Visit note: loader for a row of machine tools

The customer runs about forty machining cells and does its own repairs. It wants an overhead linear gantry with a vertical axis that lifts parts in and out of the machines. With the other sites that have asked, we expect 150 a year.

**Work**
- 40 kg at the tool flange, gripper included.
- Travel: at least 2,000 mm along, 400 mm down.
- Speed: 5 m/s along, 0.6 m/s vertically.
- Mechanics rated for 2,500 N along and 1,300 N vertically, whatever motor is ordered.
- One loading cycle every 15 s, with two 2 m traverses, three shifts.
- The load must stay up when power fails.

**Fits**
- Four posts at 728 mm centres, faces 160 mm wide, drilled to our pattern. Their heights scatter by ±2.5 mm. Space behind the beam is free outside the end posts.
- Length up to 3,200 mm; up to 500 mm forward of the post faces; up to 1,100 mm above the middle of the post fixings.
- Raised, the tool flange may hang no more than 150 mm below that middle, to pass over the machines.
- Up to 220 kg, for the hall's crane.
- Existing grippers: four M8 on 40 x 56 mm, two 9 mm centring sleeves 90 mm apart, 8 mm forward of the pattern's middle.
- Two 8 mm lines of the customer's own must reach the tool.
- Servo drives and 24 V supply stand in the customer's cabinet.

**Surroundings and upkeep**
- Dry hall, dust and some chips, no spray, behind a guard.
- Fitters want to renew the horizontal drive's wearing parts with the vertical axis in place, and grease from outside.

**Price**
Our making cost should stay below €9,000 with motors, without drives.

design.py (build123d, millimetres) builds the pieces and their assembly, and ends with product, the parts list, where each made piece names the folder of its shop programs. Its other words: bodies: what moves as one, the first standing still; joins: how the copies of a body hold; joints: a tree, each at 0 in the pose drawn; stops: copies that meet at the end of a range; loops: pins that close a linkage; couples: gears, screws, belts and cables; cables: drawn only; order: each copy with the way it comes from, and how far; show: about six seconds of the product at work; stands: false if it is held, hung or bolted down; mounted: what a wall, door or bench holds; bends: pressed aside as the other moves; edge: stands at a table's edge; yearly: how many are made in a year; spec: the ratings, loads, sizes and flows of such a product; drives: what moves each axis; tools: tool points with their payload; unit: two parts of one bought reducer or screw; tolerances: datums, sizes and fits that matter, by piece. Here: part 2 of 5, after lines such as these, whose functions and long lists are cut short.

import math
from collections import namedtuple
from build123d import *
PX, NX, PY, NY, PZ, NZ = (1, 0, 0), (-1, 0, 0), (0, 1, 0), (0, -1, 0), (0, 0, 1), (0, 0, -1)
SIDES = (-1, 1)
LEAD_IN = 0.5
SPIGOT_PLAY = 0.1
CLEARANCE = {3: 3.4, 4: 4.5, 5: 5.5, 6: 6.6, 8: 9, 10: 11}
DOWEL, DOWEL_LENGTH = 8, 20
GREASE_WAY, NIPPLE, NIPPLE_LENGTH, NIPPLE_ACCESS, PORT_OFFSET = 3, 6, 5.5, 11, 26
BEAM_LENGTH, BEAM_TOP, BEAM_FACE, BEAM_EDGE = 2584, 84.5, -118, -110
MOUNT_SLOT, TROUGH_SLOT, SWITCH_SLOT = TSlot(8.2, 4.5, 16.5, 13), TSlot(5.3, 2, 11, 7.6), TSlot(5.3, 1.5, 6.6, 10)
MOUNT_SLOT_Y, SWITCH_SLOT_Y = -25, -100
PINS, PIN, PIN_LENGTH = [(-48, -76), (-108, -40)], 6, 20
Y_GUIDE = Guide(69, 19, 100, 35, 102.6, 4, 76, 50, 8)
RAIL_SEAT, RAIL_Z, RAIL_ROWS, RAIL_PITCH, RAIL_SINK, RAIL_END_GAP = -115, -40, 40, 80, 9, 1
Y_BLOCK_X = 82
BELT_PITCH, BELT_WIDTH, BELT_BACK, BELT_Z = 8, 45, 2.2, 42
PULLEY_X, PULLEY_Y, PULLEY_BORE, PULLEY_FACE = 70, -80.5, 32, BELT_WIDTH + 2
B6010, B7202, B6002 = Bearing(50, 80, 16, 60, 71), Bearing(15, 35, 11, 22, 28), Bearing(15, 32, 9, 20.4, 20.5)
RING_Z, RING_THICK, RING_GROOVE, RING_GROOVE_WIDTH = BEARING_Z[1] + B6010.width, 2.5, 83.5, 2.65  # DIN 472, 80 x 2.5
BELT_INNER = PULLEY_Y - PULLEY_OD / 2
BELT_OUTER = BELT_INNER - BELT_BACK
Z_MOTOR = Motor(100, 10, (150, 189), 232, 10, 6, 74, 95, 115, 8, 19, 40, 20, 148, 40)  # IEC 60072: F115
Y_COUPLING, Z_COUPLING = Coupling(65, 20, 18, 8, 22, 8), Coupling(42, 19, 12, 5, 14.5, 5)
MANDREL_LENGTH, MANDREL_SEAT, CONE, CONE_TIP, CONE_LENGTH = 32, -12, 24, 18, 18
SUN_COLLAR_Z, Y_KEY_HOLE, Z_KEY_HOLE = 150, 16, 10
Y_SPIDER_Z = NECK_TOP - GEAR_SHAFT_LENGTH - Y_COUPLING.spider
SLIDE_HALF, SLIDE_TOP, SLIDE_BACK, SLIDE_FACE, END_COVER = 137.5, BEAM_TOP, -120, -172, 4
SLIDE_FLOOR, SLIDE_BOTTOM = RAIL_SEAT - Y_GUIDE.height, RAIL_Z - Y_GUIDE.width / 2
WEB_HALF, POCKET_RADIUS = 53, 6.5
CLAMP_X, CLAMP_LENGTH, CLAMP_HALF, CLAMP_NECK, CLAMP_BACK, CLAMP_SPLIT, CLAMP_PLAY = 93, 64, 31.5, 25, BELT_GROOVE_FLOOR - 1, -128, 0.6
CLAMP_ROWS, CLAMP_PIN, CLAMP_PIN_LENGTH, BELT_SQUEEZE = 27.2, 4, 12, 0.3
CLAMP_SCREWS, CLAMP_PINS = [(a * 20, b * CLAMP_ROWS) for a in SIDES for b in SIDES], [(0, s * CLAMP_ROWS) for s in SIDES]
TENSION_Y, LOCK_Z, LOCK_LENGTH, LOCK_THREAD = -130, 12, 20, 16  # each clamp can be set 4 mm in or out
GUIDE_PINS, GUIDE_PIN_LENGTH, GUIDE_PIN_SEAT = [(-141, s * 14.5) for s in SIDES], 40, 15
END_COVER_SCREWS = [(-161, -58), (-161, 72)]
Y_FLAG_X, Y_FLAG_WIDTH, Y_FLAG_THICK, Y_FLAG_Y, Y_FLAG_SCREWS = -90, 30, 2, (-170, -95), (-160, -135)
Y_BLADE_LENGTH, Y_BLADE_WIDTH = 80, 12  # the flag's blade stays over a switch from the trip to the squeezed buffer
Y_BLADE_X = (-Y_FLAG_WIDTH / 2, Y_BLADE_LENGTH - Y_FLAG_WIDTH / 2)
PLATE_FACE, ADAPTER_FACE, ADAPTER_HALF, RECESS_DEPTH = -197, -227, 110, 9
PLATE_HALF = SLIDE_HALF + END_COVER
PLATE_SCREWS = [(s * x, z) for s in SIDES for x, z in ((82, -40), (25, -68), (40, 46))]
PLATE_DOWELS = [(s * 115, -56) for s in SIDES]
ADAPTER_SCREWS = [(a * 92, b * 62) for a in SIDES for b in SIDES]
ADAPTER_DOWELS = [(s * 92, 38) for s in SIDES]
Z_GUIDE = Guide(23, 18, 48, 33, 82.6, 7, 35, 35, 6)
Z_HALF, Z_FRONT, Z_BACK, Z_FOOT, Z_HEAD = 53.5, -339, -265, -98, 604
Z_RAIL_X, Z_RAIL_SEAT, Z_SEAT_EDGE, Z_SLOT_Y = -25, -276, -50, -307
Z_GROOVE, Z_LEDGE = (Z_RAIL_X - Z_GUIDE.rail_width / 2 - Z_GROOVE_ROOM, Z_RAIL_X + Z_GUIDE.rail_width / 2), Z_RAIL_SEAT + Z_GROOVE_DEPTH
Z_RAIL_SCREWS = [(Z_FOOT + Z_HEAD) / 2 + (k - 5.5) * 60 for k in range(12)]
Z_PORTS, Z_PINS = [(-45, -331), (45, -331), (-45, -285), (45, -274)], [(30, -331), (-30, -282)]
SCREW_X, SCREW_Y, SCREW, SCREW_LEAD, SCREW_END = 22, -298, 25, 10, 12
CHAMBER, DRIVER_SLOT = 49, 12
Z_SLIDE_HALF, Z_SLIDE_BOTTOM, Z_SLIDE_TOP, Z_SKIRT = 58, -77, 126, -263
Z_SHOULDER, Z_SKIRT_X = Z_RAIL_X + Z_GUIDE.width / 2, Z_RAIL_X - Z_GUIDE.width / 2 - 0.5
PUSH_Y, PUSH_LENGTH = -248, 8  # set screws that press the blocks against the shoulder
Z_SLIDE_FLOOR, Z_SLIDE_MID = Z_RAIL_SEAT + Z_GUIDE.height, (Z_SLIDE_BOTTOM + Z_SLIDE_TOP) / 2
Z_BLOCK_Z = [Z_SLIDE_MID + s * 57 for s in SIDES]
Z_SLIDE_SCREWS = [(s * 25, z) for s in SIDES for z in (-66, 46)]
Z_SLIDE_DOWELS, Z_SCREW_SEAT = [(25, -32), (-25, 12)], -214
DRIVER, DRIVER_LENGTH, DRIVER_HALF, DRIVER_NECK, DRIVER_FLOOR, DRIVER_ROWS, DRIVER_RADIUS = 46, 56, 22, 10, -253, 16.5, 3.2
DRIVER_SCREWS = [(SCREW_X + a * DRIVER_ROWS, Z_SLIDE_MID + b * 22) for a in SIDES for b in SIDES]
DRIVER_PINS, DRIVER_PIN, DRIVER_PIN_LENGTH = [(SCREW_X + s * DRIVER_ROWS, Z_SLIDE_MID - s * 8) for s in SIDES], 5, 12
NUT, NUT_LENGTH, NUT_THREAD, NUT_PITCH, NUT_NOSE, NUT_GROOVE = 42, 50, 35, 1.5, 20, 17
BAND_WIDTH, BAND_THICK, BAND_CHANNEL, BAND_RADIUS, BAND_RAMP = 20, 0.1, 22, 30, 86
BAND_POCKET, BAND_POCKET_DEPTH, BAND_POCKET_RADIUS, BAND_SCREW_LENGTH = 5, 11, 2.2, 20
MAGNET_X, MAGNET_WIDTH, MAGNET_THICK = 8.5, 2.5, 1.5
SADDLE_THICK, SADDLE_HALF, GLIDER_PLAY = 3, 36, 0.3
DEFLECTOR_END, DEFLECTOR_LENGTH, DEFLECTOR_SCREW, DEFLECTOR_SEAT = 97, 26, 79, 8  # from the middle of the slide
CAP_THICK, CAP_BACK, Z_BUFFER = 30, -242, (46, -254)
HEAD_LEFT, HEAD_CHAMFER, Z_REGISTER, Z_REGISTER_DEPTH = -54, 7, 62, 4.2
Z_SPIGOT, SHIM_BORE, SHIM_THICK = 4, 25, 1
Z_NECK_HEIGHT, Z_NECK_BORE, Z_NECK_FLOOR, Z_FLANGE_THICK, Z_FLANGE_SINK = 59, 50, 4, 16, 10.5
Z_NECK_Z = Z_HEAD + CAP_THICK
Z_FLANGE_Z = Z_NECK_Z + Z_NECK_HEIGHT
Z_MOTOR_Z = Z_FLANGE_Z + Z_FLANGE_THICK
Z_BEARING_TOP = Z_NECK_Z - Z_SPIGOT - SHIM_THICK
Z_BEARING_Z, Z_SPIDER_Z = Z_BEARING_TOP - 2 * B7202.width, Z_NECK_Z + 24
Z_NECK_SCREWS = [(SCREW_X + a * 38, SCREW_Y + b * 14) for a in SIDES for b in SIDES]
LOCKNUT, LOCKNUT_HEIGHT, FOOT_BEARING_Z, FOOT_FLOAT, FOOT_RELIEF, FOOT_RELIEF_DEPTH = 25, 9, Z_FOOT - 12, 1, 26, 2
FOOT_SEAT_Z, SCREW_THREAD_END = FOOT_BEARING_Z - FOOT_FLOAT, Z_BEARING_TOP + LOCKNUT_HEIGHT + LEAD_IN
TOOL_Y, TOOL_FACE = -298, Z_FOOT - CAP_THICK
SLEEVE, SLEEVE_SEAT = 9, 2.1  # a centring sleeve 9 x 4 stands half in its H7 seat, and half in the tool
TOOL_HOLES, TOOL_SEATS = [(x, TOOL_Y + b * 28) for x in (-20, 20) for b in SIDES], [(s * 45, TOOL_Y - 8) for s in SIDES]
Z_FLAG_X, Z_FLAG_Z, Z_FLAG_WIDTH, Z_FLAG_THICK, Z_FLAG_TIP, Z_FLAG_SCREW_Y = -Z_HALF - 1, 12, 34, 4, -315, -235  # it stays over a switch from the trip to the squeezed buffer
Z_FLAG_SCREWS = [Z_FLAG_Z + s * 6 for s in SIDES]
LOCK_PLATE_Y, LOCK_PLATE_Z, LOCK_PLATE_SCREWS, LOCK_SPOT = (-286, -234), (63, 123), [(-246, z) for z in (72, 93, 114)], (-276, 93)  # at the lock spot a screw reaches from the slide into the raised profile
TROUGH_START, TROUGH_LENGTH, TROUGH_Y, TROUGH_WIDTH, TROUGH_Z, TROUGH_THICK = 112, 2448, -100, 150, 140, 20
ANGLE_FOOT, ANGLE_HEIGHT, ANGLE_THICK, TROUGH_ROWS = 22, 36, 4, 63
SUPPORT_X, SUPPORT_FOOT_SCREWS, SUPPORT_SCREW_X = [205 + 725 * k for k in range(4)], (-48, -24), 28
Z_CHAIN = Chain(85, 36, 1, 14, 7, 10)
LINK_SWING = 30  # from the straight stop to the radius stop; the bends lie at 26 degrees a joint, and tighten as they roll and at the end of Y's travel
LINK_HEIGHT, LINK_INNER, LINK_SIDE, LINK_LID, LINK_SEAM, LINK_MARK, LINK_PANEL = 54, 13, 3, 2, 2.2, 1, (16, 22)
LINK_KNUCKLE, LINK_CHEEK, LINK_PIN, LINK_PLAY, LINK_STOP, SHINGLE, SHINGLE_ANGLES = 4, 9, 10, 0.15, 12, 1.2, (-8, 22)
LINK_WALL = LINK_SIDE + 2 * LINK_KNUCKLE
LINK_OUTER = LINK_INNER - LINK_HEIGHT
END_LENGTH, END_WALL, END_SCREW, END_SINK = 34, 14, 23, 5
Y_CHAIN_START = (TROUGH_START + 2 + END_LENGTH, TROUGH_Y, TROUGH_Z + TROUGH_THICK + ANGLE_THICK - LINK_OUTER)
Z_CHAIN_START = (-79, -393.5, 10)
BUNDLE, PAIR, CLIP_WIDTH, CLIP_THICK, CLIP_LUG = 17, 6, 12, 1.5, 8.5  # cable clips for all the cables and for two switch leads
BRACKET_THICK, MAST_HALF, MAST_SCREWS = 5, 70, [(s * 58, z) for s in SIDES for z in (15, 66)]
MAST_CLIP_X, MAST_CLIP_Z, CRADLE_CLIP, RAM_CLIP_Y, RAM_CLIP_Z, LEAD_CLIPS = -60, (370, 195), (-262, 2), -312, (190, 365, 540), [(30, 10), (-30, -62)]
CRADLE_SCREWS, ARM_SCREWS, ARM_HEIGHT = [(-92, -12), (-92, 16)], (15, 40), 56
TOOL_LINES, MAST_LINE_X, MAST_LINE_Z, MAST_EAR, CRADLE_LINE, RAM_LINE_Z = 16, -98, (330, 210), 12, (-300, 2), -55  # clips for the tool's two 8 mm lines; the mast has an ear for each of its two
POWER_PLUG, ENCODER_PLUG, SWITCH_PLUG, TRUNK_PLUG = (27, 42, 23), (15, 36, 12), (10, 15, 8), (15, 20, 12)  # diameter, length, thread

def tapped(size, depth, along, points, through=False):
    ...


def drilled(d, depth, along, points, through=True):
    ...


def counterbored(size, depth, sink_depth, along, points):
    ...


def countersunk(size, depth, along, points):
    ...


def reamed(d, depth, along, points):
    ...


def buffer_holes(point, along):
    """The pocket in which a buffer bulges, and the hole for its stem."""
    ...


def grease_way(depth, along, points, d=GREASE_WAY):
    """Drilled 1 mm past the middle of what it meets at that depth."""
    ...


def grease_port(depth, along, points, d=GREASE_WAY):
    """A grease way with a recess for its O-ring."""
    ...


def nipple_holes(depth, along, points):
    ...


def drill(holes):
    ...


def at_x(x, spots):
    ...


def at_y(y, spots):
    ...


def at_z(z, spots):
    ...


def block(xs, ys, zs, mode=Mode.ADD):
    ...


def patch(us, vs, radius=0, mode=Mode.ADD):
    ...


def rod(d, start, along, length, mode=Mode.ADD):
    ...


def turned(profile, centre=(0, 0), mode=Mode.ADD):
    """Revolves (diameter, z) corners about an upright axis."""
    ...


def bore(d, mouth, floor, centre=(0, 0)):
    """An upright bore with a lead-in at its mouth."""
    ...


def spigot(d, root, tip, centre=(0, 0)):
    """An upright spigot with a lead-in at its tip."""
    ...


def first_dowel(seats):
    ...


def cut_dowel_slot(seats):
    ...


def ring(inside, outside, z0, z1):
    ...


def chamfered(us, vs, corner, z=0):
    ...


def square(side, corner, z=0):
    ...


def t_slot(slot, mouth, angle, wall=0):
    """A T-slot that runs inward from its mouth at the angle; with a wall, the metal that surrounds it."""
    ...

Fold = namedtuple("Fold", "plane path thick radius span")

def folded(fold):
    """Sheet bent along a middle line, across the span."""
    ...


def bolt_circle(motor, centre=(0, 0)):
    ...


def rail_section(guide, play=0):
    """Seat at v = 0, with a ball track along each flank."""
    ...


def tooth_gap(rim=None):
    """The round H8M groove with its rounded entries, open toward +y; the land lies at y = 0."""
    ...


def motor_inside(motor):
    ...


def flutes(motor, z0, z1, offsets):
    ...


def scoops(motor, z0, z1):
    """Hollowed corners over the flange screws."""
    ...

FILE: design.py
def motor_housing(motor):
    """Flange at z = 0, shaft toward -z, receptacles on the +y side."""
    inside, half, top = motor_inside(motor), motor.square / 2, motor.seams[1]
    with BuildPart() as part:
        extrude(square(motor.square, motor.corner, motor.flange), top - motor.flange)
        flutes(motor, motor.flange, top, range(-2, 3))
        scoops(motor, motor.flange, min(motor.scoop, top))
        extrude(square(motor.square, 3), motor.flange)
        extrude(square(motor.square + 2, 1, motor.seams[0]) - square(motor.square - 1, motor.corner, motor.seams[0]), 0.6, mode=Mode.SUBTRACT)
        spigot(motor.spigot - SPIGOT_PLAY, 0, -3)
        seat, neck = 2 * inside.journal + 2, inside.journal + 1
        turned([(0, -3), (neck, -3), (neck, inside.front[0]), (seat, inside.front[0]), (seat, inside.front[1]), (inside.bore, inside.front[1]),
                (inside.bore, inside.rear[0]), (seat, inside.rear[0]), (seat, inside.rear[1]), (neck, inside.rear[1]), (neck, inside.brake[0]),
                (inside.bore, inside.brake[0]), (inside.bore, top), (0, top)], mode=Mode.SUBTRACT)
        drill([drilled(CLEARANCE[motor.bolt], top, PZ, at_z(0, bolt_circle(motor)))])  # flange holes, and the key's way to their screws
        bolt = bolt_circle(motor)[-1][0]
        with BuildSketch() as windows:
            with PolarLocations(0, 4):
                patch((bolt - 0.7 * motor.bolt, bolt + 0.7 * motor.bolt), (bolt + 0.3 * motor.bolt, half + 1))
        extrude(windows.sketch, 0.65 * motor.flange, mode=Mode.SUBTRACT)
        drill([drilled(2.5, 2, PY, at_y(-half, [(s * 1.5 * motor.square / 6.4, z) for s in SIDES for z in (motor.seams[0] + 5, top - 8)]), through=False)])  # for the rating plate
        block((-half * 0.72, half * 0.72), (half - 2, half + 3), (motor.plug_z - 18, motor.plug_z + 18))
        for (x, y, z), (d, _, size) in zip(receptacles(motor), (POWER_PLUG, ENCODER_PLUG)):
            rod(d, (x, half, motor.plug_z), PY, y - half + d / 2 + 1)
            rod(d, (x, y, motor.plug_z + d / 4), NZ, motor.plug_z + d / 4 - z)
            add(Pos(x, y, z) * Rot(0, 180, 0) * plug_nose(size, 0.05), mode=Mode.SUBTRACT)
    return part.part


def receptacles(motor):
    """Mouths of the angled M23 power and M12 encoder receptacles."""
    return [(motor.plug_x, motor.square / 2 + motor.plug_reach, motor.plug_z - 24), (-motor.plug_x, motor.square / 2 + 16, motor.plug_z - 18)]


def dome_radius(motor):
    return (1.5 * (motor.square / 2) ** 2 + motor.dome**2) / (2 * motor.dome)


def over_dome(motor, x, y):
    """The point 1 mm over the cover's dome."""
    radius = dome_radius(motor)
    return x, y, motor.length + motor.dome - radius + math.sqrt(radius**2 - x * x - y * y) + 1


def cover_screw_holes(motor):
    half = motor.square / 2
    return drilled(motor.square / 13, 8, NZ, [over_dome(motor, *tuple(Vector(half - 8, -half * 0.58).rotate(Axis.Z, 90 * k))[:2]) for k in range(4)], through=False)


def motor_cover_screw(motor):
    """Its head only"""
    head = cover_screw_holes(motor).d - 0.8
    with BuildPart() as part:
        spigot(head, 0, 6.5)
        hex_socket(round(head / 2), 6.5, 3)
    return part.part


def motor_cover(motor):
    inside, z0, radius = motor_inside(motor), motor.seams[1], dome_radius(motor)
    centre = motor.length + motor.dome - radius
    with BuildPart() as part:
        extrude(square(motor.square, motor.corner, z0 + 0.6), motor.length + motor.dome - z0)
        with Locations((0, 0, centre)):
            Sphere(radius, rotation=(90, 0, 0), mode=Mode.INTERSECT)
        extrude(square(motor.square - 1, motor.corner, z0), 0.6)
        flutes(motor, z0, motor.length + motor.dome, [k / 2 for k in range(-4, 5)])
        if motor.scoop > z0:
            scoops(motor, z0, motor.length + motor.dome)
        else:
            drill([drilled(CLEARANCE[motor.bolt], motor.length, PZ, at_z(z0, bolt_circle(motor)))])
        rod(inside.bore - 10, (0, 0, z0), PZ, motor.length - z0 - 4, Mode.SUBTRACT)
        step = motor.square / 6.5
        drill([drilled(step / 4, 3, NZ, [over_dome(motor, a * step, b * step) for a in range(-2, 3) for b in range(-2, 3)], through=False), cover_screw_holes(motor)])
    return part.part


def motor_stator(motor):
    """Laminations and winding as one copper body"""
    inside = motor_inside(motor)
    (z0, z1), head = inside.winding, motor.square / 9
    with BuildPart() as part:
        turned([(inside.gap + 6, z0), (inside.bore - 10, z0), (inside.bore - 10, z0 + head), (inside.bore, z0 + head), (inside.bore, z1 - head),
                (inside.bore - 10, z1 - head), (inside.bore - 10, z1), (inside.gap + 6, z1), (inside.gap + 6, z1 - head), (inside.gap + 1, z1 - head),
                (inside.gap + 1, z0 + head), (inside.gap + 6, z0 + head)])
    return part.part


def motor_rotor(motor):
    """Shaft with its magnets, the brake's disc and the encoder's stub."""
    inside = motor_inside(motor)
    (z0, z1), head, disc = inside.winding, motor.square / 9, inside.brake[0] + 6.2
    with BuildPart() as part:
        spigot(motor.shaft, 0, -motor.shaft_length)
        turned([(0, 0), (inside.journal, 0), (inside.journal, inside.front[1]), (inside.journal + 6, inside.front[1]), (inside.journal + 6, z0 + head),
                (inside.gap, z0 + head), (inside.gap, z1 - head), (inside.journal + 6, z1 - head), (inside.journal + 6, inside.rear[0]),
                (inside.journal, inside.rear[0]), (inside.journal, inside.brake[1]), (9, inside.brake[1]), (9, inside.encoder[1] - 8), (0, inside.encoder[1] - 8)])
        rod(inside.bore - 30, (0, 0, disc), PZ, 4.6)
    return part.part


def motor_bearing(motor):
    inside = motor_inside(motor)
    return ring(inside.journal + 0.04, 2 * inside.journal + 2, 0, motor.flange)


def motor_brake(motor):
    """Spring-applied brake: coil body and pressure plates round the disc."""
    inside = motor_inside(motor)
    (z0, z1), hole = inside.brake, inside.journal + 4
    with BuildPart() as part:
        turned([(hole, z0), (inside.bore - 14, z0), (inside.bore - 14, z1), (hole, z1), (hole, z0 + 11), (inside.bore - 28, z0 + 11), (inside.bore - 28, z0 + 6), (hole, z0 + 6)])
    return part.part


def motor_encoder(motor):
    inside = motor_inside(motor)
    z0, z1 = inside.encoder
    with BuildPart() as part:
        turned([(44, inside.brake[1]), (50, inside.brake[1]), (50, z1), (0, z1), (0, z1 - 7), (9.1, z1 - 7), (9.1, z0), (44, z0)])
    return part.part


def jaws(coupling, angles, z0, z1, inside, mode=Mode.ADD):
    """Claws of 45 degrees."""
    with BuildSketch(Plane.XY.offset(z0)) as claws:
        for angle in angles:
            Polygon((0, 0), (coupling.outside, 0), (coupling.outside, coupling.outside), align=None, rotation=angle)
        Circle(coupling.outside / 2, mode=Mode.INTERSECT)
        Circle(inside / 2, mode=Mode.SUBTRACT)
    extrude(claws.sketch, z1 - z0, dir=PZ, mode=mode)


def clamp_holes(coupling, z=0):
    """The thread behind the slit, and the way of the screw to it."""
    middle = z + coupling.hub / 2
    return [tapped(coupling.screw, coupling.outside * 0.3, NY, [(coupling.reach, -0.75, middle)], through=True),
            counterbored(coupling.screw, coupling.outside / 2, coupling.outside / 2 - coupling.seat, NY, [(coupling.reach, coupling.outside / 2, middle)])]


def clamp_slit(coupling, z=0, root=0):
    block((0, coupling.outside), (-0.75, 0.75), (root, z + coupling.hub), Mode.SUBTRACT)
    drill(clamp_holes(coupling, z))


def clamp_hub(coupling, shaft, claws=(90, 270)):
    """Slit hub; its claws point toward -z."""
    with BuildPart() as part:
        rod(coupling.outside, (0, 0, 0), PZ, coupling.hub)
        bore(shaft, coupling.hub, 0)
        jaws(coupling, claws, 1 - coupling.spider, 0, coupling.outside * 0.6)
        clamp_slit(coupling)
    return part.part


def spider(coupling):
    with BuildPart() as part:
        rod(coupling.outside, (0, 0, 0), PZ, coupling.spider)
        rod(coupling.outside * 0.48, (0, 0, 0), PZ, coupling.spider, Mode.SUBTRACT)
        with BuildSketch() as gaps:
            with PolarLocations(0, 4):
                Polygon((0, 0), (coupling.outside, 0), (coupling.outside, coupling.outside), align=None)
            Circle(coupling.outside * 0.3, mode=Mode.SUBTRACT)
        extrude(gaps.sketch, coupling.spider, dir=PZ, mode=Mode.SUBTRACT)
    return part.part


MANDREL_TIP = RING_Z - Y_SPIDER_Z - MANDREL_LENGTH


def make_hub_cone():
    with BuildPart() as part:
        turned([(8, 0), (CONE, 0), (CONE_TIP, CONE_LENGTH), (8, CONE_LENGTH)])
    return part.part


def make_expanding_hub():
    """Its slit mandrel is spread in the pulley's bore by the cone, which the central screw draws in."""
    shoulder = MANDREL_TIP + MANDREL_LENGTH
    with BuildPart() as part:
        turned([(0, 0), (Y_COUPLING.outside, 0), (Y_COUPLING.outside, -14), (42, -14), (42, shoulder), (0, shoulder)])
        spigot(PULLEY_BORE, shoulder, MANDREL_TIP)
        with PolarLocations(0, 2, angular_range=180):
            block((-0.5, 0.5), (-20, 20), (MANDREL_TIP, shoulder - 4), Mode.SUBTRACT)
        turned([(0, MANDREL_TIP), (CONE, MANDREL_TIP), (CONE_TIP, MANDREL_TIP + CONE_LENGTH), (CONE_TIP, shoulder - 4), (0, shoulder - 4)], mode=Mode.SUBTRACT)
        drill([counterbored(8, -MANDREL_TIP, -MANDREL_SEAT, NZ, [(0, 0, 0)])])
        jaws(Y_COUPLING, (0, 180), 0, Y_COUPLING.spider - 1, Y_COUPLING.outside * 0.6)
    return part.part


# ---------------------------------------------------------------- carriage

Y_BLOCK_SCREWS = [(s * Y_BLOCK_X + a * Y_GUIDE.along / 2, RAIL_Z + b * Y_GUIDE.across / 2) for s in SIDES for a in SIDES for b in SIDES]
SLIDE_THICK = SLIDE_FLOOR - SLIDE_FACE
Y_GREASE, Y_PORT_X = (SLIDE_FACE + SLIDE_THICK / 2, RAIL_Z), Y_BLOCK_X + PORT_OFFSET
Y_NIPPLE_HOLES = [nipple_holes(SLIDE_HALF - Y_PORT_X, (-s, 0, 0), at_x(s * SLIDE_HALF, [Y_GREASE])) for s in SIDES]
Y_SLIDE_HOLES = [counterbored(8, SLIDE_THICK, 10, PY, at_y(SLIDE_FACE, Y_BLOCK_SCREWS)),
                 tapped(8, SLIDE_THICK, PY, at_y(SLIDE_FACE, [spot for spot in PLATE_SCREWS if spot[1] < 0]), through=True),
                 tapped(8, 18, PY, at_y(SLIDE_FACE, [spot for spot in PLATE_SCREWS if spot[1] > 0])),
                 reamed(DOWEL, DOWEL_LENGTH / 2, PY, at_y(SLIDE_FACE, PLATE_DOWELS)),
                 *[reamed(DOWEL, GUIDE_PIN_SEAT, (-s, 0, 0), [(s * WEB_HALF, y, BELT_Z + z) for y, z in GUIDE_PINS]) for s in SIDES],
                 *[tapped(8, 24, (-s, 0, 0), [(s * WEB_HALF, TENSION_Y, BELT_Z)]) for s in SIDES],
                 *[tapped(4, 9.5, (-s, 0, 0), at_x(s * SLIDE_HALF, END_COVER_SCREWS)) for s in SIDES],
                 tapped(4, 9, NZ, [(Y_FLAG_X, Y_FLAG_SCREWS[0], SLIDE_TOP)]),
                 tapped(4, SLIDE_TOP - BELT_Z - CLAMP_HALF - CLAMP_PLAY, NZ, [(Y_FLAG_X, Y_FLAG_SCREWS[1], SLIDE_TOP)], through=True),
                 *Y_NIPPLE_HOLES[0], *Y_NIPPLE_HOLES[1],
                 grease_way(SLIDE_THICK / 2, NY, [(s * Y_PORT_X, SLIDE_FLOOR, RAIL_Z) for s in SIDES])]


def make_y_slide():
    """The belt clamps go in from its ends, so the belt is set and changed with the Z axis in place. A nipple in each end feeds a ball block."""
    shoulder = RAIL_Z + Y_GUIDE.width / 2
    with BuildPart() as part:
        block((-SLIDE_HALF, SLIDE_HALF), (SLIDE_FACE, SLIDE_FLOOR), (SLIDE_BOTTOM, SLIDE_TOP))
        with BuildSketch(Plane.XZ.offset(-SLIDE_FLOOR)):
            patch((-SLIDE_HALF, SLIDE_HALF), (shoulder, SLIDE_TOP))
            for s in SIDES:
                patch((s * WEB_HALF, s * 2 * SLIDE_HALF), (SLIDE_BOTTOM, BELT_Z + CLAMP_HALF + CLAMP_PLAY), POCKET_RADIUS, Mode.SUBTRACT)
        extrude(amount=SLIDE_BACK - SLIDE_FLOOR, dir=PY)
        drill(Y_SLIDE_HOLES)
    return part.part


def end_cover_outline():
    notch = Y_GUIDE.rail_width / 2 + 1
    with BuildSketch() as outline:
        patch((SLIDE_FACE, SLIDE_BACK), (SLIDE_BOTTOM, SLIDE_TOP), 1)
        patch((RAIL_SEAT - Y_GUIDE.rail_height - 1, 0), (RAIL_Z - notch, RAIL_Z + notch), 1, Mode.SUBTRACT)
        with Locations(Y_GREASE):
            Circle(NIPPLE_ACCESS / 2, mode=Mode.SUBTRACT)
    return outline.sketch


def end_cover(hand):
    with BuildPart() as part:
        extrude(end_cover_outline(), END_COVER)
        drill(end_cover_holes(hand))
    return part.part


def end_cover_holes(hand):
    return [countersunk(4, END_COVER, (0, 0, -hand), at_z(END_COVER * (hand > 0), END_COVER_SCREWS))]


def make_left_end_cover():
    return end_cover(-1)


def make_right_end_cover():
    return end_cover(1)


BELT_CLAMP_HOLES = [tapped(4, SLIDE_BACK - CLAMP_SPLIT, PY, at_y(CLAMP_SPLIT, CLAMP_SCREWS), through=True),
                    reamed(CLAMP_PIN, CLAMP_PIN_LENGTH / 2, PY, at_y(CLAMP_SPLIT, CLAMP_PINS))]
CLAMP_CHANNEL = BELT_WIDTH + 1


def belt_clamp_casting(stock=0):
    """With stock on the face that meets the clamp block."""
    length, face = (-CLAMP_LENGTH / 2, CLAMP_LENGTH / 2), CLAMP_SPLIT - stock
    with BuildPart() as part:
        block(length, (face, SLIDE_BACK), (-CLAMP_HALF, CLAMP_HALF))
        block(length, (SLIDE_BACK, CLAMP_BACK), (-CLAMP_NECK, CLAMP_NECK))
        block(length, (face, BELT_INNER), (-CLAMP_CHANNEL / 2, CLAMP_CHANNEL / 2), Mode.SUBTRACT)
        with BuildSketch():
            with Locations((0, BELT_INNER)):
                with GridLocations(BELT_PITCH, 0, CLAMP_LENGTH // BELT_PITCH, 1):
                    add(tooth_gap(), rotation=180)
        extrude(amount=CLAMP_CHANNEL / 2, both=True, mode=Mode.SUBTRACT)
    return part.part


def make_belt_clamp():
    """A channel that beds eight teeth of the belt's end, as a standard 8M clamp plate does; two pins pass the pull on to the clamp block."""
    with BuildPart() as part:
        add(belt_clamp_casting())
        drill(BELT_CLAMP_HOLES)
    return part.part


CLAMP_SINK, CLAMP_PAD = 10, 23
CLAMP_BLOCK_HOLES = [drilled(CLEARANCE[4], CLAMP_SPLIT - SLIDE_FLOOR - CLAMP_SINK, PY, at_y(SLIDE_FLOOR + CLAMP_SINK, CLAMP_SCREWS)),
                     reamed(CLAMP_PIN, CLAMP_PIN_LENGTH / 2 + 1, NY, at_y(CLAMP_SPLIT, CLAMP_PINS)),
                     drilled(CLEARANCE[8], CLAMP_LENGTH, NX, [(CLAMP_LENGTH / 2, TENSION_Y, 0)]),
                     drilled(CLEARANCE[8], CLAMP_LENGTH - LOCK_THREAD, NX, [(CLAMP_LENGTH / 2, TENSION_Y, s * LOCK_Z) for s in SIDES], through=False),
                     tapped(8, LOCK_THREAD, PX, [(-CLAMP_LENGTH / 2, TENSION_Y, s * LOCK_Z) for s in SIDES], through=True),
                     drilled(DOWEL + 0.2, GUIDE_PIN_LENGTH - GUIDE_PIN_SEAT, PX, at_x(-CLAMP_LENGTH / 2, GUIDE_PINS), through=False)]


def make_clamp_block():
    """Its tongue squeezes the belt into the grooves. The tension screw draws it along two guide pins. Two set screws in line with that screw are then run
    against the slide's web, and it is tightened on them to 8 kN, so that the belt's swing of 2 kN passes mostly through the set screws."""
    length = (-CLAMP_LENGTH / 2, CLAMP_LENGTH / 2)
    with BuildPart() as part:
        block(length, (SLIDE_FLOOR, SLIDE_FLOOR + CLAMP_SINK), (-CLAMP_PAD, CLAMP_PAD))
        block(length, (SLIDE_FLOOR + CLAMP_SINK, CLAMP_SPLIT), (-CLAMP_HALF, CLAMP_HALF))
        block(length, (CLAMP_SPLIT, BELT_OUTER + BELT_SQUEEZE), (-BELT_WIDTH / 2, BELT_WIDTH / 2))
        drill(CLAMP_BLOCK_HOLES)
    return part.part


Y_FLAG_HOLES = [drilled(CLEARANCE[4], Y_FLAG_THICK, PZ, [(0, y, 0) for y in Y_FLAG_SCREWS])]


def make_y_switch_flag():
    with BuildPart() as part:
        with BuildSketch() as outline:
            patch((-Y_FLAG_WIDTH / 2, Y_FLAG_WIDTH / 2), Y_FLAG_Y)
            patch(Y_BLADE_X, (Y_FLAG_Y[1] - Y_BLADE_WIDTH, Y_FLAG_Y[1]))
            fillet(outline.vertices(), 2)
        extrude(amount=Y_FLAG_THICK)
        drill(Y_FLAG_HOLES)
    return part.part


PLATE_THICK, ADAPTER_THICK = SLIDE_FACE - PLATE_FACE, PLATE_FACE - ADAPTER_FACE
PLATE_SEATS = reamed(DOWEL, DOWEL_LENGTH / 2 + 1, NY, at_y(SLIDE_FACE, PLATE_DOWELS))
CARRIAGE_PLATE_HOLES = [counterbored(8, PLATE_THICK, 9, PY, at_y(PLATE_FACE, PLATE_SCREWS)),
                        tapped(8, PLATE_THICK, PY, at_y(PLATE_FACE, ADAPTER_SCREWS), through=True),
                        tapped(6, 14, PY, at_y(PLATE_FACE, MAST_SCREWS)),
                        reamed(DOWEL, DOWEL_LENGTH / 2, PY, at_y(PLATE_FACE, ADAPTER_DOWELS)),
                        first_dowel(PLATE_SEATS)]


def make_carriage_plate():
    with BuildPart() as part:
        block((-PLATE_HALF, PLATE_HALF), (PLATE_FACE, SLIDE_FACE), (-BEAM_TOP, BEAM_TOP))
        drill(CARRIAGE_PLATE_HOLES)
        cut_dowel_slot(PLATE_SEATS)
    return part.part


ADAPTER_FRONT_SEATS = reamed(DOWEL, DOWEL_LENGTH / 2 + 1, PY, at_y(ADAPTER_FACE, Z_SLIDE_DOWELS))
ADAPTER_BACK_SEATS = reamed(DOWEL, DOWEL_LENGTH / 2 + 1, NY, at_y(PLATE_FACE, ADAPTER_DOWELS))
ADAPTER_PLATE_HOLES = [counterbored(8, ADAPTER_THICK, 9, PY, at_y(ADAPTER_FACE, ADAPTER_SCREWS)),
                       tapped(6, 12, PY, at_y(ADAPTER_FACE, CRADLE_SCREWS)),
                       first_dowel(ADAPTER_FRONT_SEATS),
                       counterbored(8, ADAPTER_THICK, PLATE_FACE - Z_SCREW_SEAT, NY, at_y(PLATE_FACE, Z_SLIDE_SCREWS)),
                       first_dowel(ADAPTER_BACK_SEATS)]


def make_adapter_plate():
    with BuildPart() as part:
        block((-ADAPTER_HALF, ADAPTER_HALF), (ADAPTER_FACE, PLATE_FACE), (-BEAM_TOP, BEAM_TOP))
        with BuildSketch(Plane.XZ.offset(-PLATE_FACE)):  # room for the chain mast
            patch((-MAST_HALF - 1, MAST_HALF + 1), (-10, 2 * BEAM_TOP), 10.5)
        extrude(amount=RECESS_DEPTH, mode=Mode.SUBTRACT)
        drill(ADAPTER_PLATE_HOLES)
        cut_dowel_slot(ADAPTER_FRONT_SEATS)
        cut_dowel_slot(ADAPTER_BACK_SEATS)
    return part.part


# ---------------------------------------------------------------- Z axis

SCREW_AXIS = (SCREW_X, SCREW_Y)
Z_BLOCK_SCREWS = [(Z_RAIL_X + a * Z_GUIDE.across / 2, z + b * Z_GUIDE.along / 2) for z in Z_BLOCK_Z for a in SIDES for b in SIDES]
Z_SLIDE_THICK = ADAPTER_FACE - Z_SLIDE_FLOOR
DRIVER_TOP = Z_SLIDE_MID + DRIVER_LENGTH / 2
Z_GREASE_Y, Z_PORT_Z = ADAPTER_FACE - Z_SLIDE_THICK / 2, [z + s * PORT_OFFSET for z, s in zip(Z_BLOCK_Z, SIDES)]
NUT_PORT = (SCREW_X + DRIVER_ROWS, DRIVER_TOP - NUT_GROOVE)
Z_NIPPLE_HOLES = [nipple_holes(Z_SLIDE_HALF + Z_RAIL_X, PX, [(-Z_SLIDE_HALF, Z_GREASE_Y, z) for z in Z_PORT_Z]),
                  nipple_holes(Z_SLIDE_HALF - NUT_PORT[0], NX, [(Z_SLIDE_HALF, Z_GREASE_Y, NUT_PORT[1])])]
PUSH_SCREWS = [(PUSH_Y, z + s * Z_GUIDE.along / 2) for z in Z_BLOCK_Z for s in SIDES]
Z_SLIDE_HOLES = [counterbored(6, Z_SLIDE_THICK, 7, NY, at_y(ADAPTER_FACE, Z_BLOCK_SCREWS)),
                 counterbored(5, Z_SLIDE_THICK, 6, NY, at_y(ADAPTER_FACE, DRIVER_SCREWS)),
                 tapped(8, Z_SLIDE_THICK, NY, at_y(ADAPTER_FACE, Z_SLIDE_SCREWS), through=True),
                 reamed(DOWEL, DOWEL_LENGTH / 2, NY, at_y(ADAPTER_FACE, Z_SLIDE_DOWELS)),
                 reamed(DRIVER_PIN, DRIVER_PIN_LENGTH / 2 + 1, PY, at_y(Z_SLIDE_FLOOR, DRIVER_PINS)),
                 tapped(4, 9.5, PY, [(SCREW_X, Z_SLIDE_FLOOR, Z_SLIDE_MID + s * DEFLECTOR_SCREW) for s in SIDES]),
                 tapped(4, 8.5, PX, [(Z_FLAG_X, Z_FLAG_SCREW_Y, z) for z in Z_FLAG_SCREWS]),
                 tapped(5, Z_SLIDE_HALF + Z_SKIRT_X, PX, at_x(-Z_SLIDE_HALF, PUSH_SCREWS), through=True),
                 tapped(8, 16, NX, at_x(Z_SLIDE_HALF, LOCK_PLATE_SCREWS)),
                 *Z_NIPPLE_HOLES[0], *Z_NIPPLE_HOLES[1],
                 grease_way(Z_SLIDE_THICK / 2, PY, at_y(Z_SLIDE_FLOOR, [NUT_PORT, *[(Z_RAIL_X, z) for z in Z_PORT_Z]]))]


def make_z_slide():
    """Set screws in its skirt press the ball blocks against a shoulder. Two nipples on that side feed the blocks, one on the other the ball nut."""
    length, pocket = (Z_SLIDE_BOTTOM, Z_SLIDE_TOP), DRIVER_LENGTH / 2 + 6
    with BuildPart() as part:
        block((-Z_SLIDE_HALF, Z_SLIDE_HALF), (Z_SKIRT, ADAPTER_FACE), length)
        with BuildSketch(Plane.XZ.offset(-Z_SLIDE_FLOOR)):
            patch((Z_SKIRT_X, Z_SHOULDER), length)
            patch((SCREW_X - BAND_CHANNEL / 2, SCREW_X + BAND_CHANNEL / 2), length)
            patch((Z_RAIL_X, SCREW_X + DRIVER_HALF + 1), (Z_SLIDE_MID - pocket, Z_SLIDE_MID + pocket), 8.5)
        extrude(amount=Z_SLIDE_FLOOR - Z_SKIRT, mode=Mode.SUBTRACT)
        block((-Z_SLIDE_HALF, Z_FLAG_X), (Z_SKIRT, ADAPTER_FACE), (Z_FLAG_Z - Z_FLAG_WIDTH / 2 - 0.2, Z_FLAG_Z + Z_FLAG_WIDTH / 2 + 0.2), Mode.SUBTRACT)
        drill(Z_SLIDE_HOLES)
    return part.part


Z_FLAG_HOLES = [drilled(CLEARANCE[4], Z_FLAG_THICK, PZ, [(Z_FLAG_SCREW_Y, z, 0) for z in Z_FLAG_SCREWS])]


def make_z_switch_flag():
    with BuildPart() as part:
        with BuildSketch():
            patch((Z_FLAG_TIP, ADAPTER_FACE - 1), (Z_FLAG_Z - Z_FLAG_WIDTH / 2, Z_FLAG_Z + Z_FLAG_WIDTH / 2), 2)
        extrude(amount=Z_FLAG_THICK)
        drill(Z_FLAG_HOLES)
    return part.part


LOCK_PLATE_HOLES = [drilled(CLEARANCE[8], BRACKET_THICK, NX, at_x(Z_SLIDE_HALF + BRACKET_THICK, LOCK_PLATE_SCREWS)),
                    tapped(8, BRACKET_THICK, NX, at_x(Z_SLIDE_HALF + BRACKET_THICK, [LOCK_SPOT]), through=True)]


def make_lock_plate():
    """For repairs its middle screw moves to the thread beside it, and reaches on into the raised profile as a locking pin."""
    with BuildPart() as part:
        with BuildSketch(Plane.YZ.offset(Z_SLIDE_HALF)):
            patch(LOCK_PLATE_Y, LOCK_PLATE_Z, 4)
        extrude(amount=BRACKET_THICK)
        drill(LOCK_PLATE_HOLES)
    return part.part


def z_section(stock=0):
    """With stock, as it is extruded: thicker at the rail's seat and shoulders, and with the screw's chamber closed."""
    with BuildSketch() as void:
        patch((-Z_HALF + SWITCH_SLOT.depth + 4.5, SCREW_X - CHAMBER / 2 - 5), (Z_FRONT + 6, Z_RAIL_SEAT - 12), 3)
    with BuildSketch() as section:
        Polygon((-Z_HALF, Z_FRONT), (Z_HALF, Z_FRONT), (Z_HALF, Z_BACK), (0, Z_BACK), (0, Z_LEDGE), (Z_SEAT_EDGE, Z_LEDGE), (Z_SEAT_EDGE, Z_BACK), (-Z_HALF, Z_BACK), align=None)
        fillet(section.vertices().group_by(Axis.Y)[0], 2)
        patch((Z_GROOVE[0] + stock, Z_GROOVE[1] - stock), (Z_RAIL_SEAT + stock, Z_BACK), mode=Mode.SUBTRACT)
        with Locations(SCREW_AXIS):
            Circle(CHAMBER / 2, mode=Mode.SUBTRACT)
        if not stock:
            chamfer([section.vertices().sort_by_distance((x, Z_LEDGE))[0] for x in Z_GROOVE], LEAD_IN)
            patch((SCREW_X - DRIVER_SLOT / 2, SCREW_X + DRIVER_SLOT / 2), (SCREW_Y, Z_BACK), mode=Mode.SUBTRACT)
        with Locations(*[(SCREW_X + s * MAGNET_X, Z_BACK) for s in SIDES]):
            Rectangle(MAGNET_WIDTH + 0.2, 2 * MAGNET_THICK, mode=Mode.SUBTRACT)
        t_slot(SWITCH_SLOT, (-Z_HALF, Z_SLOT_Y), 0)
        add(void.sketch, mode=Mode.SUBTRACT)
    return section.sketch


def clip_seat(d, spot, lug, normal):
    """The screw of a cable clip that stands at the spot on a face: z is the face's normal, x leads from the cable to the screw."""
    return Plane(Vector(spot) + Vector(lug) * (d / 2 + CLIP_LUG), x_dir=lug, z_dir=normal)


def clip_holes(seats, depth, through=False):
    return tapped(5, depth, tuple(round(-v) for v in seats[0].z_dir), [tuple(seat.origin) for seat in seats], through)


def chain_end(chain):
    """How far along and across from the first pivot the last one lies."""
    return (chain.first - chain.last) * chain.pitch, chain.pitch / math.tan(math.pi / chain.bend / 2)


ARM_X = Z_CHAIN_START[0] + chain_end(Z_CHAIN)[1] - LINK_INNER
ARM_Z = Z_CHAIN_START[2] + chain_end(Z_CHAIN)[0] - END_LENGTH - 2
RAM_CLIPS = [clip_seat(BUNDLE, (Z_HALF, RAM_CLIP_Y, z), NY, PX) for z in RAM_CLIP_Z]
RAM_LINE_CLIPS = [clip_seat(TOOL_LINES, (Z_HALF, RAM_CLIP_Y, RAM_LINE_Z), NY, PX)]
FRONT_CLIPS = [clip_seat(PAIR, spot, lug, NY) for spot, lug in zip(at_y(Z_FRONT, LEAD_CLIPS), (NX, PZ))]
Z_PROFILE_HOLES = [tapped(6, 12, NY, [(Z_RAIL_X, Z_RAIL_SEAT, z) for z in Z_RAIL_SCREWS], through=True),
                   tapped(6, 15, PZ, at_z(Z_FOOT, Z_PORTS)), tapped(6, 15, NZ, at_z(Z_HEAD, Z_PORTS)),
                   tapped(6, 10, PY, [(x, Z_FRONT, ARM_Z + ARM_HEIGHT / 2) for x in ARM_SCREWS]),
                   reamed(PIN, PIN_LENGTH / 2, PZ, at_z(Z_FOOT, Z_PINS)), reamed(PIN, PIN_LENGTH / 2, NZ, at_z(Z_HEAD, Z_PINS)),
                   clip_holes(RAM_CLIPS + RAM_LINE_CLIPS, 8), clip_holes(FRONT_CLIPS[:1], 8), clip_holes(FRONT_CLIPS[1:], 6, through=True),
                   drilled(CLEARANCE[8], 12, NX, at_x(Z_HALF, [LOCK_SPOT]), through=False)]


def make_z_profile():
    """Rail seat, shoulders and both ends are milled in one set-up; the caps' pins are placed from that seat and the inner shoulder.
    The rail is screwed down against that shoulder, and high-strength retaining compound is then run in along the outer one, so both bear when Y starts and stops."""
    with BuildPart() as part:
        extrude(Plane.XY.offset(Z_FOOT) * z_section(), Z_HEAD - Z_FOOT, dir=PZ)
        drill(Z_PROFILE_HOLES)
    return part.part

def make_z_rail():
    with BuildPart() as part:
        extrude(Plane((Z_RAIL_X, Z_RAIL_SEAT, Z_FOOT + RAIL_END_GAP)) * rail_section(Z_GUIDE), Z_HEAD - Z_FOOT - 2 * RAIL_END_GAP, dir=PZ)
        drill([counterbored(6, Z_GUIDE.rail_height, RAIL_SINK, NY, [(Z_RAIL_X, Z_RAIL_SEAT + Z_GUIDE.rail_height, z) for z in Z_RAIL_SCREWS])])
    return part.part


CAP_SINK = 12
FOOT_CAP_SEATS, HEAD_CAP_SEATS = (reamed(PIN, PIN_LENGTH / 2 + 1, way, at_z(z, Z_PINS)) for z, way in ((Z_FOOT, NZ), (Z_HEAD, PZ)))


def cap_holes(inner, way, seats):
    """What both caps have; way leads from the profile into the cap."""
    return [counterbored(6, CAP_THICK, CAP_SINK, (0, 0, -way), at_z(inner + way * CAP_THICK, Z_PORTS)),
            buffer_holes((*Z_BUFFER, inner), (0, 0, way)),
            first_dowel(seats),
            tapped(5, CAP_BACK - Z_BACK - BAND_POCKET, NY, [(SCREW_X, CAP_BACK, inner + way * BAND_POCKET_DEPTH / 2)], through=True)]


def band_pocket(z=0):
    """Takes the band's end, which a set screw clamps against its wall."""
    half = BAND_WIDTH / 2 + BAND_POCKET_RADIUS
    with BuildSketch(Plane.XY.offset(z)) as pocket:
        patch((SCREW_X - half, SCREW_X + half), (Z_BACK, Z_BACK + BAND_POCKET), BAND_POCKET_RADIUS)
    return pocket.sketch


FOOT_CAP_HOLES = cap_holes(Z_FOOT, -1, FOOT_CAP_SEATS) + [tapped(8, 14, PZ, at_z(TOOL_FACE, TOOL_HOLES))]


def make_foot_cap():
    """Carries the floating bearing; its underside is the tool face: four M8 and two H7 seats for centring sleeves."""
    with BuildPart() as part:
        extrude(chamfered((-Z_SLIDE_HALF, Z_SLIDE_HALF), (Z_FRONT, CAP_BACK), 1, Z_FOOT - CAP_THICK), CAP_THICK)
        bore(B6002.outside, Z_FOOT, FOOT_SEAT_Z, SCREW_AXIS)
        rod(FOOT_RELIEF, (*SCREW_AXIS, FOOT_SEAT_Z), NZ, FOOT_RELIEF_DEPTH, Mode.SUBTRACT)
        extrude(band_pocket(Z_FOOT), -BAND_POCKET_DEPTH, mode=Mode.SUBTRACT)
        for seat in TOOL_SEATS:
            bore(SLEEVE, TOOL_FACE, TOOL_FACE + SLEEVE_SEAT, seat)
        drill(FOOT_CAP_HOLES)
        cut_dowel_slot(FOOT_CAP_SEATS)
    return part.part


def head_plan(z):
    return chamfered((HEAD_LEFT, SCREW_X + Z_MOTOR.square / 2), (SCREW_Y - Z_MOTOR.square / 2, CAP_BACK), HEAD_CHAMFER, z)


HEAD_CAP_HOLES = cap_holes(Z_HEAD, 1, HEAD_CAP_SEATS) + [tapped(6, 19, NZ, at_z(Z_NECK_Z, Z_NECK_SCREWS))]
Z_THROAT = 30


def make_head_cap():
    """Carries the angular-contact pair below a 62 H7 register."""
    with BuildPart() as part:
        extrude(head_plan(Z_HEAD), CAP_THICK)
        bore(Z_REGISTER, Z_NECK_Z, Z_NECK_Z - Z_REGISTER_DEPTH, SCREW_AXIS)
        bore(B7202.outside, Z_NECK_Z - Z_REGISTER_DEPTH, Z_BEARING_Z, SCREW_AXIS)
        rod(Z_THROAT, (*SCREW_AXIS, Z_HEAD), PZ, CAP_THICK, Mode.SUBTRACT)
        extrude(band_pocket(Z_HEAD), BAND_POCKET_DEPTH, mode=Mode.SUBTRACT)
        drill(HEAD_CAP_HOLES)
        cut_dowel_slot(HEAD_CAP_SEATS)
    return part.part


Z_NECK_HOLES = [drilled(CLEARANCE[6], Z_NECK_HEIGHT, NZ, at_z(Z_FLANGE_Z, Z_NECK_SCREWS)),
                drilled(Z_KEY_HOLE, 42, NY, [(SCREW_X + s * Z_COUPLING.reach, CAP_BACK, Z_SPIDER_Z + (Z_COUPLING.spider + s * (Z_COUPLING.spider + Z_COUPLING.hub)) / 2)
                                     for s in SIDES])]  # keys to the coupling's clamp screws


def make_z_coupling_housing():
    """Its spigot clamps the outer rings of the bearing pair through a shim, which is picked 0.03 thicker than the gap."""
    with BuildPart() as part:
        extrude(head_plan(Z_NECK_Z), Z_NECK_HEIGHT)
        spigot(Z_REGISTER - SPIGOT_PLAY, Z_NECK_Z, Z_NECK_Z - Z_SPIGOT, SCREW_AXIS)
        bore(Z_NECK_BORE, Z_FLANGE_Z, Z_NECK_Z + Z_NECK_FLOOR, SCREW_AXIS)
        rod(Z_THROAT, (*SCREW_AXIS, Z_BEARING_TOP), PZ, Z_NECK_HEIGHT, Mode.SUBTRACT)
        drill(Z_NECK_HOLES)
    return part.part


MOTOR_FLANGE_HOLES = [counterbored(6, Z_FLANGE_THICK, Z_FLANGE_SINK, NZ, at_z(Z_MOTOR_Z, Z_NECK_SCREWS)),
                      tapped(Z_MOTOR.bolt, Z_FLANGE_THICK, NZ, at_z(Z_MOTOR_Z, bolt_circle(Z_MOTOR, SCREW_AXIS)), through=True)]
FLANGE_BORE, FLANGE_REGISTER_DEPTH, FLANGE_SPIGOT = 44, 3.5, 3


def make_motor_flange():
    with BuildPart() as part:
        extrude(Pos(*SCREW_AXIS) * square(Z_MOTOR.square, 3, Z_FLANGE_Z), Z_FLANGE_THICK)
        spigot(Z_NECK_BORE - SPIGOT_PLAY, Z_FLANGE_Z, Z_FLANGE_Z - FLANGE_SPIGOT, SCREW_AXIS)
        bore(Z_MOTOR.spigot, Z_MOTOR_Z, Z_MOTOR_Z - FLANGE_REGISTER_DEPTH, SCREW_AXIS)
        rod(FLANGE_BORE, (*SCREW_AXIS, Z_MOTOR_Z), NZ, 2 * Z_FLANGE_THICK, Mode.SUBTRACT)
        drill(MOTOR_FLANGE_HOLES)
    return part.part


def make_ball_screw():
    """With ground journals and an M15 x 1 locknut thread; the ball track is left plain"""
    shoulder = FOOT_BEARING_Z + B6002.width
    with BuildPart() as part:
        turned([(0, shoulder), (19, shoulder), (19, Z_FOOT + 2), (SCREW, Z_FOOT + 5), (SCREW, Z_HEAD - 5), (20, Z_HEAD - 2), (20, Z_BEARING_Z), (0, Z_BEARING_Z)])
        spigot(B6002.bore, shoulder, FOOT_BEARING_Z)
        spigot(B7202.bore, Z_BEARING_Z, SCREW_THREAD_END)
        spigot(SCREW_END, SCREW_THREAD_END, Z_SPIDER_Z)
    return part.part


def make_ball_nut():
    """A ring groove round its nose leads the grease to a hole into the ball track."""
    with BuildPart() as part:
        spigot(NUT_THREAD, 0, -NUT_NOSE)
        spigot(NUT, 0, NUT_LENGTH)
        rod(SCREW + 0.1, (0, 0, -NUT_NOSE), PZ, NUT_NOSE + NUT_LENGTH, Mode.SUBTRACT)
        add(ring(NUT_THREAD - 3, NUT, -NUT_GROOVE - GREASE_WAY / 2, GREASE_WAY / 2 - NUT_GROOVE), mode=Mode.SUBTRACT)
        rod(2, (0, 0, -NUT_GROOVE), PY, NUT, Mode.SUBTRACT)
        for s in SIDES:  # spanner flats
            block((s * 19, s * NUT), (-NUT, NUT), (NUT_LENGTH - 12, NUT_LENGTH), Mode.SUBTRACT)
    return part.part


def make_locknut():
    with BuildPart() as part:
        turned([(B7202.bore, 0), (21, 0), (LOCKNUT, 2), (LOCKNUT, LOCKNUT_HEIGHT), (B7202.bore, LOCKNUT_HEIGHT)])
        with PolarLocations(LOCKNUT / 2, 4):
            Box(3, 4, 3 * LOCKNUT_HEIGHT, mode=Mode.SUBTRACT)
    return part.part


NUT_LOCK_Z, NUT_LOCK_LENGTH, NUT_THREAD_DEPTH = DRIVER_TOP - 8, 5, NUT_NOSE + 2
DRIVER_WAY, DRIVER_WAY_Y, WAY_PLUG_LENGTH = 2.5, DRIVER_FLOOR - 6.5, 4
WAY_PLUG, SADDLE_SCREW = (SCREW_X + DRIVER_HALF, DRIVER_WAY_Y, NUT_PORT[1]), (SCREW_X, DRIVER_FLOOR, NUT_PORT[1])
NUT_DRIVER_HOLES = [tapped(5, 11, NY, at_y(Z_SLIDE_FLOOR, DRIVER_SCREWS)),
                    reamed(DRIVER_PIN, DRIVER_PIN_LENGTH / 2, NY, at_y(Z_SLIDE_FLOOR, DRIVER_PINS)),
                    grease_port(Z_SLIDE_FLOOR - DRIVER_WAY_Y, NY, at_y(Z_SLIDE_FLOOR, [NUT_PORT]), DRIVER_WAY),
                    tapped(4, 6.5, NY, [SADDLE_SCREW]), grease_way(DRIVER_FLOOR - SCREW_Y - NUT_THREAD / 2, NY, [SADDLE_SCREW]),
                    tapped(4, WAY_PLUG_LENGTH + 1.5, NX, [WAY_PLUG]), grease_way(DRIVER_HALF, NX, [WAY_PLUG], DRIVER_WAY),
                    tapped(4, 6, PY, [(SCREW_X, SCREW_Y - DRIVER / 2, NUT_LOCK_Z)], through=True)]


def make_nut_driver():
    """Takes the nut's M35 x 1.5 nose, which a set screw locks, reaches through the profile's slot and straddles the band.
    The grease runs up one foot, across the web and along the neck; a set screw and the saddle's screw, both with sealant, close the drillings."""
    with BuildPart() as part:
        with BuildSketch(Plane.XY.offset(DRIVER_TOP)) as section:
            with Locations(SCREW_AXIS):
                Circle(DRIVER / 2)
            patch((SCREW_X - DRIVER_NECK / 2, SCREW_X + DRIVER_NECK / 2), (SCREW_Y, Z_SKIRT))
            patch((SCREW_X - DRIVER_HALF, SCREW_X + DRIVER_HALF), (Z_SKIRT, Z_SLIDE_FLOOR))
            fillet([v for v in section.vertices() if abs(v.X - SCREW_X) < DRIVER_SLOT / 2 and v.Y > SCREW_Y], DRIVER_RADIUS)
            patch((SCREW_X - BAND_CHANNEL / 2, SCREW_X + BAND_CHANNEL / 2), (DRIVER_FLOOR, 0), DRIVER_RADIUS, Mode.SUBTRACT)
        extrude(amount=-DRIVER_LENGTH)
        rod(NUT_THREAD, (*SCREW_AXIS, DRIVER_TOP), NZ, NUT_THREAD_DEPTH, Mode.SUBTRACT)
        rod(NUT_THREAD - NUT_PITCH, (*SCREW_AXIS, DRIVER_TOP), NZ, DRIVER_LENGTH, Mode.SUBTRACT)
        drill(NUT_DRIVER_HOLES)
    return part.part


def band_side(lift):
    """Seen along x, from the slide's middle: what lies between the screw's axis and the band's underside, moved out by the lift."""
    low, high, past = Z_BACK + lift, DRIVER_FLOOR + SADDLE_THICK + GLIDER_PLAY + lift, Z_HEAD - Z_FOOT
    upper = [(high, SADDLE_HALF - 6), (low, BAND_RAMP), (low, past), (SCREW_Y, past)]
    with BuildSketch() as side:
        Polygon(*upper, *[(y, -z) for y, z in upper[::-1]], align=None)
        fillet([v for v in side.vertices() if abs(v.Y) < past], BAND_RADIUS)
    return Plane.YZ * side.sketch


def make_slot_band():
    """Lies on the slot, where two magnet strips hold it, and is lifted through the slide."""
    reach = BAND_POCKET_DEPTH - 1
    with BuildPart() as part:
        extrude(band_side(BAND_THICK) - band_side(0), BAND_WIDTH / 2, both=True)
        block((-BAND_WIDTH, BAND_WIDTH), (Z_BACK - 1, 0), (Z_FOOT - reach - Z_SLIDE_MID, Z_HEAD + reach - Z_SLIDE_MID), Mode.INTERSECT)
    return part.part


def make_magnet_strip():
    with BuildPart() as part:
        block((-MAGNET_WIDTH / 2, MAGNET_WIDTH / 2), (Z_BACK - MAGNET_THICK, Z_BACK), (Z_FOOT + RAIL_END_GAP, Z_HEAD - RAIL_END_GAP))
    return part.part


SADDLE_HOLE = countersunk(4, SADDLE_THICK, NY, [(0, DRIVER_FLOOR + SADDLE_THICK, NUT_PORT[1] - Z_SLIDE_MID)])


def make_band_saddle():
    """Guides the band over the driver's web, whose ends it hooks round."""
    half, web = BAND_CHANNEL / 2 - DRIVER_RADIUS, DRIVER_LENGTH / 2 + GLIDER_PLAY
    with BuildPart() as part:
        block((-half, half), (Z_SKIRT + 4, 0), (-SADDLE_HALF, SADDLE_HALF))
        extrude(band_side(-GLIDER_PLAY), half, both=True, mode=Mode.INTERSECT)
        block((-half, half), (Z_SKIRT, DRIVER_FLOOR), (-web, web), Mode.SUBTRACT)
        drill([SADDLE_HOLE])
    return part.part


DEFLECTOR_HOLE = counterbored(4, Z_SLIDE_FLOOR - Z_BACK, Z_SLIDE_FLOOR - Z_BACK - DEFLECTOR_SEAT, PY, [(0, Z_BACK, DEFLECTOR_SCREW)])


def make_band_deflector():
    """Lays the band back on the slot at each end of the slide."""
    half = BAND_CHANNEL / 2 - GLIDER_PLAY
    with BuildPart() as part:
        block((-half, half), (Z_BACK, Z_SLIDE_FLOOR), (DEFLECTOR_END - DEFLECTOR_LENGTH, DEFLECTOR_END))
        extrude(band_side(BAND_THICK + GLIDER_PLAY), half, both=True, mode=Mode.SUBTRACT)
        chamfer(part.edges().filter_by(Axis.X).group_by(Axis.Z)[-1].sort_by(Axis.Y)[0], 1)
        drill([DEFLECTOR_HOLE])
    return part.part


# ---------------------------------------------------------------- trough, chains and their brackets

TROUGH_TOP = TROUGH_Z + TROUGH_THICK
TROUGH_SCREW_X = [x + SUPPORT_SCREW_X - TROUGH_START for x in SUPPORT_X]
CHAIN_SCREW_X = Y_CHAIN_START[0] - END_SCREW - TROUGH_START
TROUGH_HOLES = [drilled(CLEARANCE[4], TROUGH_THICK, NZ, [(x, s * TROUGH_ROWS, TROUGH_THICK) for x in TROUGH_SCREW_X for s in SIDES]),
                tapped(5, TROUGH_THICK, NZ, [(CHAIN_SCREW_X, s * TROUGH_ROWS, TROUGH_THICK) for s in SIDES], through=True)]


def trough_section():
    half = TROUGH_WIDTH / 2
    slots = [(TROUGH_SLOT, (s * half, TROUGH_THICK / 2), 90 + 90 * s) for s in SIDES] + [(TROUGH_SLOT, (s * 46, TROUGH_THICK), -90) for s in SIDES]
    slots += [(TROUGH_SLOT, (0, 0), 90)]
    with BuildSketch() as section:
        patch((-half, half), (0, TROUGH_THICK), 1.5)
        for slot in slots:
            t_slot(*slot)
        for s in SIDES:
            patch((s * 8.5, s * 37.5), (3, TROUGH_THICK - 3), 3, Mode.SUBTRACT)
            patch((s * 40.5, s * 57), (3, 9.5), 2, Mode.SUBTRACT)
        with Locations((0, 13.5)):
            Circle(3, mode=Mode.SUBTRACT)
    return section.sketch


def make_trough_base():
    with BuildPart() as part:
        extrude(Plane.YZ * trough_section(), TROUGH_LENGTH, dir=PX)
        drill(TROUGH_HOLES)
    return part.part


def angle_holes(hand):
    y = -hand * (TROUGH_WIDTH / 2 - TROUGH_ROWS)
    return [countersunk(4, ANGLE_THICK, NZ, [(x, y, ANGLE_THICK) for x in TROUGH_SCREW_X]), drilled(CLEARANCE[5], ANGLE_THICK, NZ, [(CHAIN_SCREW_X, y, ANGLE_THICK)])]


def angle_section(hand):
    with BuildSketch() as section:
        patch((0, -hand * ANGLE_FOOT), (0, ANGLE_THICK))
        patch((0, -hand * ANGLE_THICK), (0, ANGLE_HEIGHT))
    return section.sketch


def trough_wall(hand):
    with BuildPart() as part:
        extrude(Plane.YZ * angle_section(hand), TROUGH_LENGTH, dir=PX)
        drill(angle_holes(hand))
    return part.part


def make_front_trough_wall():
    return trough_wall(-1)


def make_rear_trough_wall():
    return trough_wall(1)


MID = BRACKET_THICK / 2
SUPPORT = Fold(Plane.XZ, [(-60, BEAM_TOP + MID), (0, BEAM_TOP + MID), (0, TROUGH_Z - MID), (42, TROUGH_Z - MID)], BRACKET_THICK, BRACKET_THICK, (0, 172))
SUPPORT_HOLES = [drilled(CLEARANCE[6], BRACKET_THICK, PZ, [(x, MOUNT_SLOT_Y, BEAM_TOP) for x in SUPPORT_FOOT_SCREWS]),
                 tapped(4, BRACKET_THICK, NZ, [(SUPPORT_SCREW_X, TROUGH_Y + s * TROUGH_ROWS, TROUGH_Z) for s in SIDES], through=True)]


def make_trough_support():
    with BuildPart() as part:
        folded(SUPPORT)
        with BuildSketch(Plane.YZ):  # room for the switch flag
            Polygon((-88, 80), (-88, 102), (-172, 118), (-180, 118), (-180, 80), align=None)
        extrude(amount=70, both=True, mode=Mode.SUBTRACT)
        drill(SUPPORT_HOLES)
    return part.part


def joint_edge():
    """A link's end, from its pivot: a wedge is taken off toward the bend's inside, and the straight stop lies on the outside."""
    wedge = LINK_INNER * math.tan(math.radians(LINK_SWING / 2))
    return [(LINK_PLAY + wedge, LINK_INNER), (LINK_PLAY, 0), (LINK_PLAY, -LINK_STOP), (LINK_SEAM, -LINK_STOP - 3), (LINK_SEAM, LINK_OUTER)]


def chain_tube(chain, x0, x1):
    """A length of closed chain."""
    plain = [(0, LINK_INNER), (0, LINK_OUTER)]
    left, right = (joint_edge() if x in (0, chain.pitch) else plain for x in (x0, x1))
    with BuildSketch(Plane.XZ) as side:
        Polygon(*[(x0 + u, z) for u, z in left], *[(x1 - u, z) for u, z in right[::-1]], align=None)
    extrude(side.sketch, chain.width / 2, both=True)
    block((x0 - 1, x1 + 1), (LINK_SIDE - chain.width / 2, chain.width / 2 - LINK_SIDE), (LINK_OUTER + LINK_LID, LINK_INNER - LINK_LID), Mode.SUBTRACT)
    for s in SIDES:  # rib from knuckle to knuckle
        block((x0 + 4, x1 - 4), (s * chain.width / 2, s * (chain.width / 2 - LINK_WALL)), (-6, 6))


def chain_knuckle(chain, x, pin):
    """The eye cheeks lie behind the side walls, the pin cheeks behind these."""
    for s in SIDES:
        wall, inward, outward = s * (chain.width / 2 - LINK_SIDE), (0, -s, 0), (0, s, 0)
        middle = wall - s * LINK_KNUCKLE
        if pin:
            rod(2 * (LINK_CHEEK + LINK_PLAY), (x, wall + s * LINK_PLAY, 0), inward, LINK_KNUCKLE + 2 * LINK_PLAY, Mode.SUBTRACT)
            rod(2 * LINK_CHEEK, (x, middle - s * LINK_PLAY, 0), inward, LINK_KNUCKLE - LINK_PLAY)
            rod(LINK_PIN, (x, middle - s * LINK_PLAY, 0), outward, LINK_KNUCKLE - 0.5)
        else:
            rod(2 * (LINK_CHEEK + LINK_PLAY), (x, middle, 0), inward, END_WALL, Mode.SUBTRACT)
            rod(2 * LINK_CHEEK, (x, wall, 0), inward, LINK_KNUCKLE)
            rod(LINK_PIN + 0.1, (x, wall, 0), inward, LINK_KNUCKLE, Mode.SUBTRACT)
